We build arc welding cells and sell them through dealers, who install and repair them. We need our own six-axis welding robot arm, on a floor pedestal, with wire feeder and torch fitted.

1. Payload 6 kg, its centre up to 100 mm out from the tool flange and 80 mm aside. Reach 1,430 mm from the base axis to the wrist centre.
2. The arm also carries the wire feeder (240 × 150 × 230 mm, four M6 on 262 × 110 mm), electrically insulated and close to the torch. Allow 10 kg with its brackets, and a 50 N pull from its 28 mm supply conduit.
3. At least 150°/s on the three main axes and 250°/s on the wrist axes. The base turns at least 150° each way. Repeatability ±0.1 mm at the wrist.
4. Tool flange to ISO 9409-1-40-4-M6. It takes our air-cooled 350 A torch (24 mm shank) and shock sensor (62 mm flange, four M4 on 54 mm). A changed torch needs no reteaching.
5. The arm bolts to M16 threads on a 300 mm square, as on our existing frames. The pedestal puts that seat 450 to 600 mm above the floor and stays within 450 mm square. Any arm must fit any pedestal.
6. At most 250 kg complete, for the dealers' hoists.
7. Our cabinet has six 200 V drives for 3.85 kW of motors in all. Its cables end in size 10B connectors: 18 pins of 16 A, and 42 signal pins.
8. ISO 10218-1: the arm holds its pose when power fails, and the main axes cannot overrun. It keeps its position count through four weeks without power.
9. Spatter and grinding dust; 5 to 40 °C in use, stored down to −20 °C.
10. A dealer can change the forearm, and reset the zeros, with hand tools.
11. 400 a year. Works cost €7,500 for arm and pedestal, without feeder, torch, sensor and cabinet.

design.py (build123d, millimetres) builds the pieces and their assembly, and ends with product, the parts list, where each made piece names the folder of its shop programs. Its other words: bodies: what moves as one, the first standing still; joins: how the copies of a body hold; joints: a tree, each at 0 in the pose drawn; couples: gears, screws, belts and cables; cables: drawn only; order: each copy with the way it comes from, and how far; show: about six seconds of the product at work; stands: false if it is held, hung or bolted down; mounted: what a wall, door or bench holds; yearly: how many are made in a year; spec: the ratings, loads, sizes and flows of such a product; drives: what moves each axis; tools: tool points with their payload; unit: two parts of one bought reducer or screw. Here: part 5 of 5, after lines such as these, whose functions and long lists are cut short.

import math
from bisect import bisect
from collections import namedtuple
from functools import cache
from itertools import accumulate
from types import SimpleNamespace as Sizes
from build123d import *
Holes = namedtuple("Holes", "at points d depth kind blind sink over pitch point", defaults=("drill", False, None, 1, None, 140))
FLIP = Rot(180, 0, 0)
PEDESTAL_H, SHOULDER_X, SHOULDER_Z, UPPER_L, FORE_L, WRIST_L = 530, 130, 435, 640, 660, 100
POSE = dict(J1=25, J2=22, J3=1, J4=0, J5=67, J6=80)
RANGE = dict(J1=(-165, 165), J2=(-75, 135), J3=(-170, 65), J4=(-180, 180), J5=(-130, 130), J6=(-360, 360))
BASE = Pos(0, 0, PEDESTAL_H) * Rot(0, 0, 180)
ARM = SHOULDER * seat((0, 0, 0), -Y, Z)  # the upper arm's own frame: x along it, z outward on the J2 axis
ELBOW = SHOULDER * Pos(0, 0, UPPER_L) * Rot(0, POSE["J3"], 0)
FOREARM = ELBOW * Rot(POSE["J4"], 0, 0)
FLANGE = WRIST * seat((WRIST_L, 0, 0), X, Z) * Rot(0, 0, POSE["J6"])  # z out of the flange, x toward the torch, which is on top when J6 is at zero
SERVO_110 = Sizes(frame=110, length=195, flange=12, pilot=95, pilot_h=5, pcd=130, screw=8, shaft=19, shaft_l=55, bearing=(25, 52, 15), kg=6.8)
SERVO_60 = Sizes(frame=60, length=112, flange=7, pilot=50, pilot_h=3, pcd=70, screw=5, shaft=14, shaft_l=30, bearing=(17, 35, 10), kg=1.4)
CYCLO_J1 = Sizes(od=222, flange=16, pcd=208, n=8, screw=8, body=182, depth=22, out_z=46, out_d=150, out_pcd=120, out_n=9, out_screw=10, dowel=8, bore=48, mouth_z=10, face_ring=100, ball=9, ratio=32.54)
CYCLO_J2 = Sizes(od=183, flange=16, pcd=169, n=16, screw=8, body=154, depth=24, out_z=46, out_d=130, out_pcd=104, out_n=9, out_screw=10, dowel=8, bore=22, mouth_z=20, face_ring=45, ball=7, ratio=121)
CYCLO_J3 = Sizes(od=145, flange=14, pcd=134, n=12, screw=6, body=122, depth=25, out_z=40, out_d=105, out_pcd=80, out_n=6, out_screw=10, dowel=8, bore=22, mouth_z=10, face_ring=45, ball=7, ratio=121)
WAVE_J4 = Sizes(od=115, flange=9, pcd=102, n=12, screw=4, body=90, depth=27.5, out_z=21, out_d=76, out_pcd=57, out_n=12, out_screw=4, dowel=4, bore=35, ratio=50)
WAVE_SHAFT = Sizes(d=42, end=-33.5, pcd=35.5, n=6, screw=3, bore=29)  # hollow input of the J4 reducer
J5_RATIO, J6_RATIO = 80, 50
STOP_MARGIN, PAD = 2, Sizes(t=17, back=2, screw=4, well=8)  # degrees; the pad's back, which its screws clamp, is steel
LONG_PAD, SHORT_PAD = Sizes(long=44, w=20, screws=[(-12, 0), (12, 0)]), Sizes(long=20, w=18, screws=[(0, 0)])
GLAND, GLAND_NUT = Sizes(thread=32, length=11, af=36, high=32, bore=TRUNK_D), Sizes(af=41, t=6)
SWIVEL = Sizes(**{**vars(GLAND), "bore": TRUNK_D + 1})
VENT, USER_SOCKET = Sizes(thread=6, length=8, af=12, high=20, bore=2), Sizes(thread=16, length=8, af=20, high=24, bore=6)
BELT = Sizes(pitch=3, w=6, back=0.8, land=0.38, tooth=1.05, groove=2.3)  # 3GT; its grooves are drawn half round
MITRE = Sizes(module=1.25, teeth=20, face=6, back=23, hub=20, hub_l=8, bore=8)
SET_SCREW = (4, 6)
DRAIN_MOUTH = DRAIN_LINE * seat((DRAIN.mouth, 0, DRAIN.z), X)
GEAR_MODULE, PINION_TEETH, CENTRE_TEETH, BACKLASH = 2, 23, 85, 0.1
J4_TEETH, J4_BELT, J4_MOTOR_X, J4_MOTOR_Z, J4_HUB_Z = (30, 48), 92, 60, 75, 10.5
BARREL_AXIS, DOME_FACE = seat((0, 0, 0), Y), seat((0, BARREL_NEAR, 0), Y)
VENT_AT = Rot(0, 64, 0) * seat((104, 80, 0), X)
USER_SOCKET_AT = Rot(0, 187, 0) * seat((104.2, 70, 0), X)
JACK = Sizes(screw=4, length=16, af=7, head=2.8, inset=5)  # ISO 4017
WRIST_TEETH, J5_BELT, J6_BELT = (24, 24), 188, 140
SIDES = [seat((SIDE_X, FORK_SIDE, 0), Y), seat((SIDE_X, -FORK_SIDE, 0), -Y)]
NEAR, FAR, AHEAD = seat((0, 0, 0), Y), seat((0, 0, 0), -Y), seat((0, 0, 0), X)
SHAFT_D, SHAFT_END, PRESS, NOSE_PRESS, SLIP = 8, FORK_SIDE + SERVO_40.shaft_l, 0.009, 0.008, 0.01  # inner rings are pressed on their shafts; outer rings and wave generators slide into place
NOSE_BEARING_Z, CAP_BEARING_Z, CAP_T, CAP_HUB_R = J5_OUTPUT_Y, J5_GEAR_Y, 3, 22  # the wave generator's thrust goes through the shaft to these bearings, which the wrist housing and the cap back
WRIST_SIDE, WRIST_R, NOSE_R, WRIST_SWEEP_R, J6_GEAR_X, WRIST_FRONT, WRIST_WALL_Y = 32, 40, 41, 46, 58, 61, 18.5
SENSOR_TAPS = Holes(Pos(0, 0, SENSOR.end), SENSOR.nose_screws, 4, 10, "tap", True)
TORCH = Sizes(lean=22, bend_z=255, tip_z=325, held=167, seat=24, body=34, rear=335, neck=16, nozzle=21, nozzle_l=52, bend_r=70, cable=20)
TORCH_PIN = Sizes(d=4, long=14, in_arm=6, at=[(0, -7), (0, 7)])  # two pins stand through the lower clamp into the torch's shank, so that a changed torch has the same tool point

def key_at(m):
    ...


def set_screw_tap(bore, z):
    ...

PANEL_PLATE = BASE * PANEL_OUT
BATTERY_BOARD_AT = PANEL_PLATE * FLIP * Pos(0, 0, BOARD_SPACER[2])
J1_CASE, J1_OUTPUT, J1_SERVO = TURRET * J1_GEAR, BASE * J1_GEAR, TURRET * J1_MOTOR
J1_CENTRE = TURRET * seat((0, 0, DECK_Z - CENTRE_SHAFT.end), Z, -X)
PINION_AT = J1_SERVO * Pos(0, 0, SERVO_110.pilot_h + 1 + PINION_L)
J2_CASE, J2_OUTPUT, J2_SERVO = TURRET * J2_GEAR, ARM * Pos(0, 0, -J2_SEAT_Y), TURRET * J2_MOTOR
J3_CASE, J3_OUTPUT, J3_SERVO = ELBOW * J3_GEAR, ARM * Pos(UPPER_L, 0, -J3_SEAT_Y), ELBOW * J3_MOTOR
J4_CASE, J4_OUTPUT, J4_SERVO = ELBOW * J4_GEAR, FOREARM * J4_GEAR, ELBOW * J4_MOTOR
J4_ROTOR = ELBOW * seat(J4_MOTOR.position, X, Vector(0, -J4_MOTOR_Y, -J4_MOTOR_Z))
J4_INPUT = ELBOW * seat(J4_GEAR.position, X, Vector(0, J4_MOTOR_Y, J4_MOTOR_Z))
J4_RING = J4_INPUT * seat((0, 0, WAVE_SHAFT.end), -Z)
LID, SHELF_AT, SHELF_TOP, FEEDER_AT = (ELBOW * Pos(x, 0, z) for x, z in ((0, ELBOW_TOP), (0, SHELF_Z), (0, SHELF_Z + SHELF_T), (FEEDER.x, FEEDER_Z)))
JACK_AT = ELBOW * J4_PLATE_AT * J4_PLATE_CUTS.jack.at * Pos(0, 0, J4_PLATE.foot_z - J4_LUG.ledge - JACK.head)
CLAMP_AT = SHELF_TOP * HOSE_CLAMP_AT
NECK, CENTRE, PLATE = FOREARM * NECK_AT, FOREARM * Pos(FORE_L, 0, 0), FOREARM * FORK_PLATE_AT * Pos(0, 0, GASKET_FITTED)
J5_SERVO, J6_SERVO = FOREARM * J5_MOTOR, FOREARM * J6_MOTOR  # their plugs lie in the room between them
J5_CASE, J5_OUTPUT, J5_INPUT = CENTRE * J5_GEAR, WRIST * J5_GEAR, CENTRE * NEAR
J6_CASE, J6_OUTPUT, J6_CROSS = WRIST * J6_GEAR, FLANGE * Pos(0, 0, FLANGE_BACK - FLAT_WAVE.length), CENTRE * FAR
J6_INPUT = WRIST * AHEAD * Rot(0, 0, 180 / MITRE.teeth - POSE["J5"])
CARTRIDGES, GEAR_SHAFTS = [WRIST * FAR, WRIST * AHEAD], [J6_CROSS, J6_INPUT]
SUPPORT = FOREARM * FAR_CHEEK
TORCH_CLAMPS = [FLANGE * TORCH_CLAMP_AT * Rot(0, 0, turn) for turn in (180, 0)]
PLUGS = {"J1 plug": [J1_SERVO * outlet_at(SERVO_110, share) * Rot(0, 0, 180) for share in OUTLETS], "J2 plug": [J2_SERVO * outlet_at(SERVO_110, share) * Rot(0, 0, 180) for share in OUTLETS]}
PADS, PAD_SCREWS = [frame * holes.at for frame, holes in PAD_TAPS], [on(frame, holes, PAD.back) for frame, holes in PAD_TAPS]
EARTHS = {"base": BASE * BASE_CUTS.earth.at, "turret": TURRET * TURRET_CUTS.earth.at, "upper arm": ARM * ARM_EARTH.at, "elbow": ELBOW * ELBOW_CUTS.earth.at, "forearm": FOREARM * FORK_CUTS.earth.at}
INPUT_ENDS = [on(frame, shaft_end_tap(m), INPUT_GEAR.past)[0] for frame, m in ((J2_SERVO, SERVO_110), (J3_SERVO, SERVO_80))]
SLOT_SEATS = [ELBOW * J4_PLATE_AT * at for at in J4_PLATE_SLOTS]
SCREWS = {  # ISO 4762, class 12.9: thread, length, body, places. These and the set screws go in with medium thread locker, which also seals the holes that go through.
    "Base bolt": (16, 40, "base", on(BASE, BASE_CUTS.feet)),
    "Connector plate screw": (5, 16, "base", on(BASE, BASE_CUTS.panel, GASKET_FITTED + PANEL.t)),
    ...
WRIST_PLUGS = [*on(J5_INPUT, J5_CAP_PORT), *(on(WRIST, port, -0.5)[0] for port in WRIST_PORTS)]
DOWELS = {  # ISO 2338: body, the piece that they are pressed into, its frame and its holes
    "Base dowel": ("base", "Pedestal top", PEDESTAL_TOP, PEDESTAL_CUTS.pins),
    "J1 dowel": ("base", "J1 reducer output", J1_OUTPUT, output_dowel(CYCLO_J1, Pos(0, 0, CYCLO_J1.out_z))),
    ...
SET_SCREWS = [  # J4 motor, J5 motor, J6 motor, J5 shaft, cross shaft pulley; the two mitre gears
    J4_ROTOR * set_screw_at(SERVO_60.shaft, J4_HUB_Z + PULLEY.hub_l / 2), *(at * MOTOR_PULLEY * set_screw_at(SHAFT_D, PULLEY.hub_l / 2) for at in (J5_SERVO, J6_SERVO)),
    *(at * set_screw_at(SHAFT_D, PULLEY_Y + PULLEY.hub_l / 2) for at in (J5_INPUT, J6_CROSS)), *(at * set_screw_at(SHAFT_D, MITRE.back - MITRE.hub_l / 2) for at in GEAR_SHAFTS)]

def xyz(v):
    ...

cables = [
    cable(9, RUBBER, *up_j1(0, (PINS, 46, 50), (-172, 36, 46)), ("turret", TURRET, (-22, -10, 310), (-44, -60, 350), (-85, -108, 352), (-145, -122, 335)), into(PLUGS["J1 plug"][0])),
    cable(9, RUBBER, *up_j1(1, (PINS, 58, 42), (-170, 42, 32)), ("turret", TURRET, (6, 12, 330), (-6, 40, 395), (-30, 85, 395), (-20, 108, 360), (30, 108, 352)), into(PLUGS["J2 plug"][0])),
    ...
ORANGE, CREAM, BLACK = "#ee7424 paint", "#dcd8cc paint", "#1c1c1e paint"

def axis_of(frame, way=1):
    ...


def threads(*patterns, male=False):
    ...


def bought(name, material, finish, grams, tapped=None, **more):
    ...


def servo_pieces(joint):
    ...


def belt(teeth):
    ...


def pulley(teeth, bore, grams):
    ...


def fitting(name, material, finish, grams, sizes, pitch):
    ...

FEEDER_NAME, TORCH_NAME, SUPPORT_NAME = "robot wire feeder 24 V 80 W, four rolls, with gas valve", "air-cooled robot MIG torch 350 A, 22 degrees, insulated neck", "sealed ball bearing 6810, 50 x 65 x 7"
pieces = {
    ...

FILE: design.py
    "Generator spacer": bought("ground spacer ring 8 x 11 x 9", "steel", "ground steel", 3.1),
    "Torch pin": {"bought": f"ISO2338 {TORCH_PIN.d}x{TORCH_PIN.long}"},
    "Jack screw": {"bought": f"ISO4017 M{JACK.screw}x{JACK.length}"},
    "J1 lip seal": bought("rotary shaft seal 45 x 62 x 8, type A, nbr", "rubber", "black rubber", 25),
    "Input lip seal": bought("rotary shaft seal 35 x 52 x 7, type A, nbr", "rubber", "black rubber", 18),
    "Key": bought("parallel key DIN6885 A 6 x 6 x 25, steel C45", "steel C45", "bright steel", 6.7),
    "Pinion washer": bought("shaft end washer M6, 25 x 3, hardened", "steel C45", "blackened steel", 10.8),
    "Earth washer": bought("toothed lock washer DIN 6797 M5", "spring steel", "zinc steel", 0.2),
    "Input washer": bought("sealing washer DIN 7603 A 6 x 10, copper", "copper", "copper", 0.4),
    "Slot washer": {"bought": "ISO7089 M5"},
    "Plain washer": {"bought": "ISO7089 M6"},
    "Motor plate washer": {"bought": "ISO7089 M4"},
    "Set screw": {"bought": f"ISO4026 M{SET_SCREW[0]}x{SET_SCREW[1]}", "finish": "blackened steel"},
    "Circlip": bought("bore circlip DIN 472 19 x 1, groove 20 x 1.1", "spring steel", "blackened spring steel", 0.8),
    "J4 belt": belt(J4_BELT), "J5 belt": belt(J5_BELT), "J6 belt": belt(J6_BELT),
    "J4 motor pulley": pulley(J4_TEETH[0], SERVO_60.shaft, 19), "Wrist pulley": pulley(WRIST_TEETH[0], SHAFT_D, 14),
    "J4 pulley": bought(f"timing pulley 3GT, {J4_TEETH[1]} teeth, {BELT.w} mm belt, one flange, bore {WAVE_SHAFT.bore}, with pilot and six holes for the reducer", "aluminium", "aluminium", 26),
    "Mitre gear": bought(f"mitre gear, module {MITRE.module}, {MITRE.teeth} teeth, bore {MITRE.bore}, hardened and lapped", "steel", "steel", 31, threads(set_screw_tap(MITRE.bore, MITRE.back - MITRE.hub_l / 2))),
    **{name: bought(f"polyurethane buffer strip, 90 Shore A, {pad.long} x {pad.w} x {PAD.t - PAD.back}, bonded to a steel back {PAD.back} thick", "polyurethane rubber", "#d9671e plastic", grams)
       for name, pad, grams in (("Stop pad", LONG_PAD, 27), ("Elbow stop pad", SHORT_PAD, 11))},
    "Cable gland": fitting("split cable gland M32 x 1.5 for leads with plugs, 19 mm, nylon", "nylon", "black plastic", 30, GLAND, 1.5),
    "Swivel gland": fitting("split swivel gland M32 x 1.5, in which a 19 mm sleeve turns, nylon", "nylon", "black plastic", 30, SWIVEL, 1.5),
    "Gland nut": bought("split lock nut M32 x 1.5, nylon", "nylon", "black plastic", 5, threads(Holes(Pos(), [(0, 0)], GLAND.thread, GLAND_NUT.t, pitch=1.5))),
    "Vent plug": fitting("pressure vent M6 with membrane, IP67", "stainless steel", "stainless steel", 8, VENT, 1),
    "User socket": fitting("M12 signal socket with its plug, 4 pins, 4 A, M16 x 1.5 panel thread", "nylon", "black plastic", 20, USER_SOCKET, 1.5),
    "Power socket": bought("heavy-duty socket 10B with gasket, 18 pins and earth, 16 A 500 V, keyed for power", "aluminium", "grey paint", 170),
    "Signal socket": bought("heavy-duty socket 10B with gasket, 42 pins of 10 A and screen, keyed for signals", "aluminium", "grey paint", 160),
    "Earth terminal": bought("crimp ring terminal M5, 2.5 mm2", "copper", "tin", 2),
    "Board spacer": bought("round spacer M3 x 5, bore 3.2, outside 6, nylon", "pa6", "natural white nylon", 0.1),
    "Shelf spacer": bought("round spacer M6 x 8, bore 6.4, outside 12, aluminium", "aluminium", "aluminium", 1.3),
    "Insulator": bought("insulating spacer M6 x 8, outside 20, phenolic", "phenolic laminate", "brown plastic", 3),
    **dict.fromkeys(("Conduit clip", "Harness clip"), bought("P-clip for 35 mm, lined steel, M6", "zinc steel", "zinc steel", 25)),
    "Hose clamp half": bought("half of a DIN 3015 pipe clamp, 28 mm", "PP", "black plastic", 20),
    "Feeder case": bought(FEEDER_NAME, "ABS", BLACK, 1700), "Feeder drive": bought(FEEDER_NAME, "steel", "blackened steel", 2900),
    "Shock sensor": bought("torch shock sensor, 24 V, normally closed contact", "aluminium", "aluminium", 380, threads(SENSOR_TAPS)),
    "Torch handle": bought(TORCH_NAME, "nylon", "black plastic", 520), "Torch neck": bought(TORCH_NAME, "stainless steel", "stainless steel", 330), "Torch nozzle": bought(TORCH_NAME, "copper", "copper", 70),
}


def one(*names):
    return [f"{name}-1" for name in names]


def nth(name, *numbers):
    return [f"{name}-{k}" for k in numbers]


def every(name):
    return nth(name, *range(1, len(SCREWS[name][3] if name in SCREWS else DOWELS[name][3].points) + 1))


def stators(*joints):
    return one(*(name for joint in joints for name in servo_pieces(joint) if not name.endswith("rotor")))


def cases(*joints):
    return one(*(f"{joint} reducer {part}" for joint in joints for part in ("case", "bearing")))


def outputs(*joints):
    return one(*(f"{joint} {part}" for joint in joints for part in ("reducer output", "face O-ring")))


bodies = {
    "base": one("Pedestal foot", "Base") + outputs("J1"),
    "turret": one("Turret", "J1 cable hood", "J1 grommet", "J1 lip seal", "Input lip seal", "J1 motor O-ring", "J1 spigot O-ring", "J2 spigot O-ring") + stators("J1", "J2") + cases("J1", "J2")
    + [copy for name in (*PLUGS, "J1 grease plug", "J2 grease plug") for copy in nth(name, 1, 2)],
    "upper arm": one("Upper arm", "Conduit clip", "Cable gland", "Swivel gland") + outputs("J2", "J3") + nth("Stop pad", 3, 4)
    + [copy for name in ("Arm grease plug", "Arm gasket", "Arm cover", "Gland nut", "Elbow stop pad") for copy in nth(name, 1, 2)],
    "elbow": one("Elbow housing", "J3 spigot O-ring", "Dome gasket", "Dome", "Vent plug", "User socket", "Elbow lid", "J4 motor plate", "J4 belt", "Jack screw", "Feeder post", "Feeder shelf", "Feeder case", "Feeder drive", "Hose arm")
    + stators("J3", "J4") + cases("J3", "J4") + nth("Input lip seal", 2) + nth("J3 grease plug", 1, 2) + nth("Cable gland", 2) + nth("Shelf spacer", 1, 2, 3, 4) + nth("Insulator", 1, 2, 3, 4) + nth("Hose clamp half", 1, 2)
    + nth("Slot washer", 1, 2) + nth("Plain washer", *range(1, 7)),
    "forearm": one("Forearm neck", "J4 reducer output", "J4 flange", "J4 cable tube", "Neck grommet", "Fork", "Fork gasket", "Fork plate", "J5 belt", "J6 belt", "J5 cap", "Cap bearing outer", "Support bearing outer", "Bearing retainer") + stators("J5", "J6") + cases("J5")
    + [copy for name in ("Side gasket", "Side cover", "Wrist motor plate") for copy in nth(name, 1, 2)] + one("Wave case O-ring", "Wrist lip seal", "Wrist grease plug") + nth("Motor plate washer", *range(1, 9)),
    "wrist": one("Wrist housing", "Nose bearing outer", "Support bearing inner", "Nose ring", "Gear cartridge", "Cross cartridge", "Cartridge O-ring") + outputs("J5") + cases("J6") + nth("Circlip", 1, 2) + nth("Gear bearing outer", 1, 2, 3, 4)
    + nth("Bearing spacer", 1, 2) + nth("Wave case O-ring", 2) + nth("Wrist lip seal", 2) + nth("Wrist grease plug", 2, 3),
    "flange": one("Tool flange", "Sensor adapter", "Shock sensor", "Torch arm", "Torch handle", "Torch neck", "Torch nozzle") + outputs("J6") + nth("Torch clamp", 1, 2) + nth("Torch pin", 1, 2),
    "J1 centre": one("J1 reducer input", "J1 centre gear"),
    "J1 rotor": one("J1 motor rotor", "Key", "J1 pinion", "Pinion washer"),
    "J2 rotor": one("J2 motor rotor", "J2 reducer input", "Input washer") + nth("Key", 2),
    "J3 rotor": one("J3 motor rotor", "J3 reducer input") + nth("Key", 3) + nth("Input washer", 2),
    "J4 input": one("J4 reducer input", "J4 pulley"),
    "J4 rotor": one("J4 motor rotor", "J4 motor pulley", "Set screw"),
    "J5 input": one("J5 reducer input", "J5 shaft", "Nose bearing inner", "Cap bearing inner", "Shaft circlip") + nth("Wrist pulley", 3) + nth("Set screw", 4),
    "J5 rotor": one("J5 motor rotor", "Wrist pulley") + nth("Set screw", 2),
    "J6 input": one("J6 reducer input", "Gear shaft", "Generator spacer") + nth("Shaft circlip", 2) + nth("Mitre spacer", 2) + nth("Mitre gear", 2) + nth("Gear bearing inner", 3, 4) + nth("Set screw", 7),
    "J6 cross": one("Cross shaft", "Mitre spacer", "Mitre gear") + nth("Gear bearing inner", 1, 2) + nth("Wrist pulley", 4) + nth("Set screw", 5, 6),
    "J6 rotor": one("J6 motor rotor") + nth("Wrist pulley", 2) + nth("Set screw", 3),
}
for name, (_, _, body, _) in SCREWS.items():
    bodies[body] += every(name)
for name, (body, *_) in DOWELS.items():
    bodies[body] += every(name)
for k, body in enumerate(EARTHS, 1):
    bodies[body] += nth("Earth terminal", k) + nth("Earth washer", k)


def hinge(name, parent, body, frame):
    limits = {"range": [limit - POSE[name] for limit in RANGE[name]]} if name in RANGE else {}
    return {"name": name, "type": "hinge", "on": parent, "moves": body, "at": xyz(frame), "axis": axis_of(frame), **limits}


AXES = [("J1", "base", "turret", J1_CENTRE), ("J2", "turret", "upper arm", J2_CASE * FLIP), ("J3", "upper arm", "elbow", J3_CASE * FLIP), ("J4", "elbow", "forearm", J4_CASE), ("J5", "forearm", "wrist", J5_INPUT), ("J6", "wrist", "flange", J6_CASE)]
SHAFTS = [("J1 centre", "turret", J1_CENTRE), ("J1 rotor", "turret", PINION_AT * FLIP), ("J2 rotor", "turret", J2_SERVO * FLIP), ("J3 rotor", "elbow", J3_SERVO * FLIP), ("J4 input", "elbow", J4_INPUT), ("J4 rotor", "elbow", J4_ROTOR),
          ("J5 input", "forearm", J5_INPUT * Pos(0, 0, CAP_BEARING_Z)), ("J5 rotor", "forearm", J5_SERVO), ("J6 input", "wrist", J6_INPUT * Pos(0, 0, WRIST_SIDE)), ("J6 cross", "wrist", J6_CROSS * Pos(0, 0, WRIST_SIDE)), ("J6 rotor", "forearm", J6_SERVO)]
GEARING = [("J1 centre", "J1", -CYCLO_J1.ratio), ("J2 rotor", "J2", CYCLO_J2.ratio), ("J3 rotor", "J3", -CYCLO_J3.ratio), ("J4 input", "J4", -WAVE_J4.ratio), ("J5 input", "J5", -J5_RATIO), ("J6 input", "J6", -J6_RATIO)]
# N m rated and peak, degrees a second: the least of the motor through its gearing (80% cycloidal, 60 to 67% strain wave), the reducer's rating, and 16 A a pin
RATINGS = {"J1": (380, 1100, 175), "J2": (490, 1300, 175), "J3": (167, 410, 185), "J4": (34, 95, 330), "J5": (15, 29, 360), "J6": (10, 23, 600)}


# ---- Order of assembly. A piece comes from the side that the z axis of a frame points to.
def put(copies, frame=Pos(), travel=60):
    return {"put": one(copies) if isinstance(copies, str) else copies, "from": axis_of(frame), "travel": travel}


def drive_in(*names):
    return [put(every(name), SCREWS[name][3][0], SCREWS[name][1] + 25) for name in names]


def group(name, frame, travel, *steps):
    return [{"group": name, "steps": list(steps)}, put([f"@{name}"], frame, travel)]


def servo(joint, frame=Pos()):
    return put(stators(joint) + one(f"{joint} motor rotor"), frame)


def reducer(joint, frame=Pos()):
    return put(cases(joint) + one(f"{joint} reducer output", f"{joint} reducer input"), frame)


def stretched_on(name):
    return {"put": one(name), "in_place": "threaded"}  # an O-ring is rolled into its groove; a belt is laid on with the motor's plate undone, which then tensions it


def earthed(body):
    k = list(EARTHS).index(body) + 1
    return [*(put(nth(name, k), EARTHS[body], 140) for name in ("Earth terminal", "Earth washer")), *drive_in(f"{body.capitalize()} earth screw")]


def input_gear_screwed(joint, k):
    return [put(nth("Input washer", k), INPUT_ENDS[k - 1]), *drive_in(f"{joint} input screw")]


def cycloidal(joint, frame, *more):
    return group(f"{joint} reducer", frame, 130, reducer(joint), stretched_on(f"{joint} spigot O-ring"), put(f"{joint} face O-ring", frame), put(f"{joint} dowel", frame), *more) + drive_in(f"{joint} case screw")


def keyed_servo(joint, k, frame, *more):
    return group(f"{joint} motor", frame * FLIP, 200, servo(joint), put(nth("Key", k), frame * key_at(SERVO_110)), *more) + drive_in(f"{joint} motor screw")


def set_screw(k):
    return put(nth("Set screw", k), SET_SCREWS[k - 1], 12)


def bearing(name, k, frame):
    return put(nth(f"{name} bearing inner", k) + nth(f"{name} bearing outer", k), frame)


def stop_pad(k, name, *numbers):
    """The pad at PADS[k], and its screws."""
    return [put(nth("Stop pad", k + 1) if k < 4 else nth("Elbow stop pad", k - 3), PADS[k], 25), put(nth(name, *numbers), PADS[k], 30)]


def flat_wave(joint, k, frame, side):
    """The unit slides over its wave generator, or that into it."""
    return group(f"{joint} reducer", side, 70, put(cases(joint) + one(f"{joint} reducer output")), put(nth("Wave case O-ring", k), frame * FLIP), put(f"{joint} face O-ring", frame), put(f"{joint} dowel", frame))


def gear_cartridge(k, name, screw, *more):
    frame = CARTRIDGES[k - 1]
    shaft = group(f"gear shaft {k}", frame, 80, put(f"{name} shaft"), bearing("Gear", 2 * k - 1, frame * FLIP), put(nth("Bearing spacer", k), frame), bearing("Gear", 2 * k, frame))
    steps = put(f"{name} cartridge"), *shaft, put(nth("Circlip", k), frame), put(nth("Mitre spacer", k), frame * FLIP), put(nth("Mitre gear", k), frame * FLIP), set_screw(5 + k), *more
    return group(f"cartridge {k}", frame, 90, *steps) + drive_in(screw)


def wrist_motor(joint, k, frame):
    steps = put(nth("Wrist motor plate", k)), servo(joint, frame * FLIP), *drive_in(f"{joint} motor screw"), put(nth("Wrist pulley", k), frame), set_screw(1 + k)
    return [*group(f"{joint} motor", frame, 130, *steps), put(nth("Motor plate washer", *range(4 * k - 3, 4 * k + 1)), frame), *drive_in(f"{joint} plate screw"),
            put(nth("Wrist pulley", 2 + k), frame), set_screw(3 + k), stretched_on(f"{joint} belt")]


def side_cover_on(k, screw):
    return [put(nth(name, k), FOREARM * SIDES[k - 1]) for name in ("Side gasket", "Side cover")] + drive_in(screw)


order = [
    put("Pedestal foot"), put("Pedestal column"), put("Pedestal top"), put(every("Base dowel")),
    *group("base and turret", BASE, 100,
           put("Turret"), put("J1 lip seal", J1_CASE, 110), *cycloidal("J1", J1_CASE, put("J1 centre gear"), *drive_in("Centre gear screw")),
           *group("base", J1_CASE, 160, put("Base"), put("J1 cable tube"), put("J1 tube bush", FLIP, 120), put("J1 drain plug", BASE * DRAIN_MOUTH, 20), *earthed("base"),
                  put("J1 stop block"), *drive_in("Stop block screw"), *stop_pad(0, "Base pad screw", 1, 2), *stop_pad(1, "Base pad screw", 3, 4)),
           *drive_in("J1 output screw"), put("Harness clip", FLIP, 120), *drive_in("Base clip screw")),
    *drive_in("Base bolt"), put("Connector gasket", PANEL_PLATE),
    *group("connector plate", PANEL_PLATE, 60, put("Connector plate"), put(one("Power socket", "Signal socket"), PANEL_PLATE), *drive_in("Socket screw"),
           put(nth("Board spacer", 1, 2, 3, 4), BATTERY_BOARD_AT), put("Battery board", BATTERY_BOARD_AT), *drive_in("Battery board screw")),
    *drive_in("Connector plate screw"), put(nth("J1 grease plug", 1, 2)), *earthed("turret"), put("J1 cable hood", travel=30), *drive_in("Hood screw"), put("J1 grommet", travel=30),
    *keyed_servo("J1", 1, J1_SERVO, put("J1 motor O-ring", J1_SERVO), put("J1 pinion", J1_SERVO), put("Pinion washer", J1_SERVO), *drive_in("Pinion screw")),
    put("Input lip seal", J2_CASE, 100), put(nth("J2 grease plug", 1, 2), J2_CASE * FLIP, 100), *cycloidal("J2", J2_CASE), *keyed_servo("J2", 2, J2_SERVO), *input_gear_screwed("J2", 1),
    *(put(nth(name, 1, 2), places[0], 20) for name, places in PLUGS.items()),
    *group("upper arm", ARM, 80, put("Upper arm"), *stop_pad(2, "Arm pad screw", 1, 2), *stop_pad(3, "Arm pad screw", 3, 4), *stop_pad(4, "Arm pad screw", 5), *stop_pad(5, "Arm pad screw", 6)),
    *drive_in("J2 output screw"), *earthed("upper arm"),
    *group("elbow", ARM * FLIP, 80,
           put("Elbow housing"), put(nth("Input lip seal", 2), J3_CASE, 100), put(nth("J3 grease plug", 1, 2), J3_CASE * FLIP, 140), *cycloidal("J3", J3_CASE), *keyed_servo("J3", 3, J3_SERVO), *input_gear_screwed("J3", 2), *earthed("elbow"),
           put(nth("Cable gland", 2), J3_CASE), put("Vent plug", ELBOW * VENT_AT), put("User socket", ELBOW * USER_SOCKET_AT),
           *group("J4 reducer", J4_CASE, 90, reducer("J4"), put("J4 pulley", J4_RING), *drive_in("J4 pulley screw")), *drive_in("J4 case screw"),
           *group("J4 motor", LID, 150, put("J4 motor plate"), put("Jack screw", JACK_AT), servo("J4", J4_SERVO * FLIP), *drive_in("J4 motor screw"), put("J4 motor pulley", J4_SERVO), set_screw(1)),
           stretched_on("J4 belt"), put(nth("Slot washer", 1, 2), SLOT_SEATS[0]), *drive_in("J4 plate screw"), put("Elbow lid", LID), *drive_in("Lid screw"),
           put("Feeder post", LID), put(nth("Shelf spacer", 1, 2, 3, 4), LID), put("Feeder shelf", LID), *drive_in("Shelf screw", "Post screw")),
    *drive_in("J3 output screw"), *group("J4 flange", NECK, 60, put("J4 flange"), put("J4 dowel", NECK * FLIP), put("Neck dowel", NECK)),
    *drive_in("J4 output screw"), put("J4 cable tube", NECK, 110), *drive_in("Tube screw"),
    *group("forearm", NECK, 60,
           put("Forearm neck"), put("Fork dowel", NECK), put("Neck grommet", NECK), put("Fork", NECK), put(every("Fork screw"), NECK, 390), *earthed("forearm"),
           {"group": "fork plate", "steps": [put("Fork plate"), put("Fork gasket", PLATE * FLIP)]},
           {"put": ["@fork plate"], "path": [xyz(PLATE.z_axis.direction * 30), xyz(FOREARM.z_axis.direction * 120)]}, *drive_in("Fork plate screw"),
           *group("wrist housing", NECK, 120, put("Wrist housing"), *(put(nth("Wrist grease plug", k + 1), WRIST_PLUGS[k], 20) for k in (1, 2))),
           *flat_wave("J5", 1, J5_CASE, J5_INPUT),
           *group("J5 shaft", J5_INPUT, 60, put("J5 shaft"), bearing("Cap", 1, J5_INPUT), put("J5 reducer input", J5_CASE), put("Shaft circlip", J5_CASE), bearing("Nose", 1, J5_CASE)),
           put("J5 cap", J5_INPUT), put("Wrist lip seal", J5_INPUT), put("Wrist grease plug", J5_INPUT), *drive_in("J5 case screw", "J5 output screw"),
           *gear_cartridge(2, "Gear", "Front cartridge screw"), put("Generator spacer", FLANGE), put("J6 reducer input", FLANGE), put(nth("Shaft circlip", 2), FLANGE),
           *gear_cartridge(1, "Cross", "Cross cartridge screw", put(nth("Wrist lip seal", 2), J6_CROSS), stretched_on("Cartridge O-ring")), bearing("Support", 1, SUPPORT), put("Bearing retainer", SUPPORT), *drive_in("Retainer screw"),
           *flat_wave("J6", 2, J6_CASE, FLANGE), put("Nose ring", FLANGE), *drive_in("Nose ring screw"),
           *group("tool flange", FLANGE, 60, put("Tool flange"), put("Tool dowel", FLANGE)), *drive_in("Flange screw"),
           *wrist_motor("J5", 1, J5_SERVO), *wrist_motor("J6", 2, J6_SERVO), *side_cover_on(1, "Near cover screw"), *side_cover_on(2, "Far cover screw")),
    *({"put": nth("Neck screw", *half), "path": [axis_of(NECK, 30), axis_of(FOREARM, out)]} for half, out in (((1, 2, 3, 4), 70), ((5, 6, 7, 8), -70))),
    put("Dome gasket", ELBOW * DOME_FACE), put("Dome", ELBOW * DOME_FACE), *drive_in("Dome screw"), put(nth("Arm grease plug", 1, 2), ARM, 80), put(nth("Arm gasket", 1, 2), ARM),
    *(step for k, name in enumerate(("Cable gland", "Swivel gland"), 1) for step in group(f"arm cover {k}", ARM, 60, put(nth("Arm cover", k)), put(name, ARM), put(nth("Gland nut", k), ARM * FLIP))),
    *drive_in("Arm cover screw"), put("Conduit clip", ARM), *drive_in("Clip screw"),
    put(nth("Insulator", 1, 2, 3, 4), LID), put(one("Feeder case", "Feeder drive"), LID), put(nth("Plain washer", 1, 2, 3, 4), LID), *drive_in("Feeder screw"),
    put("Hose arm", LID), *drive_in("Hose arm screw"), put(nth("Hose clamp half", 1), CLAMP_AT), put(nth("Hose clamp half", 2), CLAMP_AT), put(nth("Plain washer", 5, 6), CLAMP_AT), *drive_in("Hose clamp screw"),
    put("Sensor adapter", FLANGE), *drive_in("Adapter screw"), *group("shock sensor", FLANGE, 60, put("Shock sensor"), put(every("Sensor dowel"), FLANGE)), *drive_in("Sensor screw"),
    *group("torch arm", FLANGE, 60, put("Torch arm"), put(nth("Torch pin", 1, 2), TORCH_CLAMPS[1] * AHEAD)), *drive_in("Torch arm screw"),
    *(put(copies, TORCH_CLAMPS[1] * AHEAD) for copies in ("Torch clamp", one("Torch handle", "Torch neck", "Torch nozzle"), nth("Torch clamp", 2))), *drive_in("Torch clamp screw"),
]


def torch_over(x, y, z, roll=0, tilt=0, spin=0):
    """Joint values that put the wire's tip at a point with the flange facing down; roll, tilt and spin then lean the torch."""
    out, up = math.hypot(x, y) - SHOULDER_X, z + TORCH.tip_z + WRIST_L - PEDESTAL_H - SHOULDER_Z
    reach = math.hypot(out, up)
    j2 = 90 - math.degrees(math.atan2(up, out) + math.acos((UPPER_L**2 + reach**2 - FORE_L**2) / (2 * UPPER_L * reach)))
    j3 = 90 - math.degrees(math.acos((UPPER_L**2 + FORE_L**2 - reach**2) / (2 * UPPER_L * FORE_L)))
    angles = dict(J1=math.degrees(math.atan2(-y, -x)), J2=j2, J3=j3, J4=roll, J5=90 - j2 - j3 + tilt, J6=POSE["J6"] + spin)
    return {joint: round(angle - POSE[joint], 1) for joint, angle in angles.items()}


SEAM_X, SEAM_Z = -900, 875
show = [
    {"move": torch_over(SEAM_X, -250, SEAM_Z), "seconds": 0.7, "steady": True},
    {"move": torch_over(SEAM_X, -50, SEAM_Z, spin=15), "seconds": 0.7, "steady": True},
    {"move": torch_over(SEAM_X, 0, SEAM_Z + 330, roll=45, tilt=-35, spin=40), "seconds": 0.9},
    {"move": torch_over(-640, 420, SEAM_Z + 60, roll=-35, tilt=10, spin=-30), "seconds": 1},
    {"move": torch_over(-1000, 420, SEAM_Z + 60, roll=-25, tilt=10, spin=-10), "seconds": 1, "steady": True},
    {"move": torch_over(330, -760, SEAM_Z + 200, tilt=-15), "seconds": 1.8},
    {"move": dict.fromkeys(POSE, 0), "seconds": 1.2},
]

product = {
    "name": "Six-axis arc welding robot",
    "yearly": 400,
    "pieces": pieces,
    "bodies": bodies,
    "joins": [
        *(["Pedestal column-1", plate, "weld"] for plate in one("Pedestal foot", "Pedestal top")),
        # Lip seals and dowels are sold oversize, and drawn at their nominal sizes
        *([*pair, "press"] for pair in [
            one("J1 cable tube", "Base"), one("J1 tube bush", "J1 cable tube"), one("J1 grommet", "J1 cable hood"), one("Neck grommet", "Forearm neck"),
            one("J1 lip seal", "Turret"), one("Input lip seal", "Turret"), ["Input lip seal-2", "Elbow housing-1"], one("Wrist lip seal", "J5 cap"), ["Wrist lip seal-2", "Cross cartridge-1"],
            *([copy, f"{piece}-1"] for name, (_, piece, *_) in DOWELS.items() for copy in every(name)), *([copy, "Torch arm-1"] for copy in nth("Torch pin", 1, 2)),
            one("Nose bearing inner", "J5 shaft"), one("Cap bearing inner", "J5 shaft"), one("Support bearing inner", "Cross cartridge"),
            *([f"Gear bearing inner-{k}", "Cross shaft-1" if k < 3 else "Gear shaft-1"] for k in (1, 2, 3, 4))]),
        *([*pair, "snap"] for pair in zip(nth("Circlip", 1, 2) + nth("Shaft circlip", 1, 2), one("Cross cartridge", "Gear cartridge", "J5 shaft", "Gear shaft"))),
        [*one("J1 tube bush", "J1 cable tube"), "snap"],
    ],
    # The ranges are the bare robot's, set in its controller. The pads touch 2 degrees beyond those of J1 to J3; at J3 that is before the fork can reach the turret.
    # While this torch is on, the controller holds J6 to 120 degrees each way and J5 between -50 and 110, which keeps the torch's handle and cable off the forearm.
    "joints": [*(hinge(*axis) for axis in AXES), *(hinge(name, parent, name, frame) for name, parent, frame in SHAFTS)],
    "couples": [
        *({"follows": shaft, "drive": joint, "ratio": ratio, "between": one(f"{joint} reducer input", f"{joint} reducer output"), "unit": True} for shaft, joint, ratio in GEARING),
        {"follows": "J1 rotor", "drive": "J1 centre", "ratio": -CENTRE_TEETH / PINION_TEETH, "between": one("J1 pinion", "J1 centre gear")},
        {"follows": "J4 rotor", "drive": "J4 input", "between": one("J4 motor pulley", "J4 pulley"), "belt": "J4 belt-1"},
        {"follows": "J5 rotor", "drive": "J5 input", "between": nth("Wrist pulley", 1, 3), "belt": "J5 belt-1"},
        {"follows": "J6 cross", "drive": "J6 input", "ratio": -1, "between": nth("Mitre gear", 1, 2)},
        # The cross shaft's belt hangs on the forearm, so the J6 motor also turns once with each turn of J5, which the controller takes out
        {"follows": "J6 rotor", "drive": "J6 cross", "between": nth("Wrist pulley", 2, 4), "belt": "J6 belt-1"},
    ],
    "drives": [{"joint": joint, "by": one(f"{joint} motor stator", f"{joint} motor rotor"), "rated": rated, "peak": peak, "speed": speed, "brake": True, **({"with": "J5"} if joint == "J6" else {})}
               for joint, (rated, peak, speed) in RATINGS.items()],
    "tools": [{"on": "Tool flange-1", "at": xyz(FLANGE), "payload_kg": 6}],

    # Electrics. The cabinet, which is left out, holds the mains breaker, six drives that limit each motor's current and trip on overload, the fused supplies,
    #   and a two-channel stop circuit that cuts the drives and lets the brakes fall.
    # Motor rail: 200 V three-phase from each drive, through the power socket (18 pins of 16 A). Peak currents and leads:
    #   J1 14 A and J2 16 A, a 4 x 1.5 mm2 lead each; J3 8 A on 1 mm2, J4 5 A, J5 and J6 2 A on 0.5 mm2, together in the arm's trunk.
    # Each motor has a signal lead of its own, with six of the signal socket's 42 pins: 5 V, 0 V, a screened RS-485 pair, and its brake's pair. Nothing is shared between axes.
    # Encoders: 5 V 0.1 A each from their own drive, point to point; drive and encoder hold the terminating resistors.
    # Brakes: 24 V; J1 and J2 0.6 A, J3 0.45 A, J4 0.3 A, J5 and J6 0.22 A. In the cabinet each has its own fuse, relay and varistor (no diode, so that it closes in some 35 ms),
    #   and a hold-to-run button that frees that axis alone while the drives are off.
    # Turn counts: two 3.6 V cells on the battery board, each behind a fuse and a diode, with an outlet and a resistor for each encoder; the leads in the base have slack to draw the connector plate out and change them.
    # Shock sensor: 24 V 20 mA, its contact in the stop circuit, by its own lead to the feeder, on to the user socket and down the trunk to the signal socket.
    # Feeder motor and gas valve: 24 V 4 A from the welding source; they, the wire and the 350 A welding current come through the conduit, and the gas by the blue hose.
    # Earth: from the power socket to a screw of its own in base, turret, upper arm, elbow and fork, and by a core of each motor's lead to its frame.
    # Harness: made and tested on the bench, of robot leads rated for 360 degrees of twist a metre each way. Its plugs pass the tubes and the M32 holes; glands and grommets are split and close round it.
    #   Free lengths: J1 0.75 m from the base's clip to the hood, J2 0.6 m on to the shoulder's gland, J3 1.2 m on through the swivel to the elbow's gland, J4 0.7 m on to the neck's grommet.
    #   The wrist's leads part at keyed in-line plugs behind the dome, to let the forearm off and the J4 belt by; each is drawn as one lead
    "cables": cables,
    "order": order,
    "show": show,
    "stands": False,
    "mounted": ["Pedestal foot-1"],
    "spec": {"grams": 222000, "volts": 200, "watts": 3850, "mates": [["Tool flange-1", "PCD 40"], ["Base-1", "holes 300"]],
             "loads": [{"on": "Tool flange-1", "newtons": 60, "way": [0, 0, -1]}, {"on": "Feeder shelf-1", "newtons": 100, "way": [0, 0, -1]}]},  # the payload, and 10 kg on the elbow
}
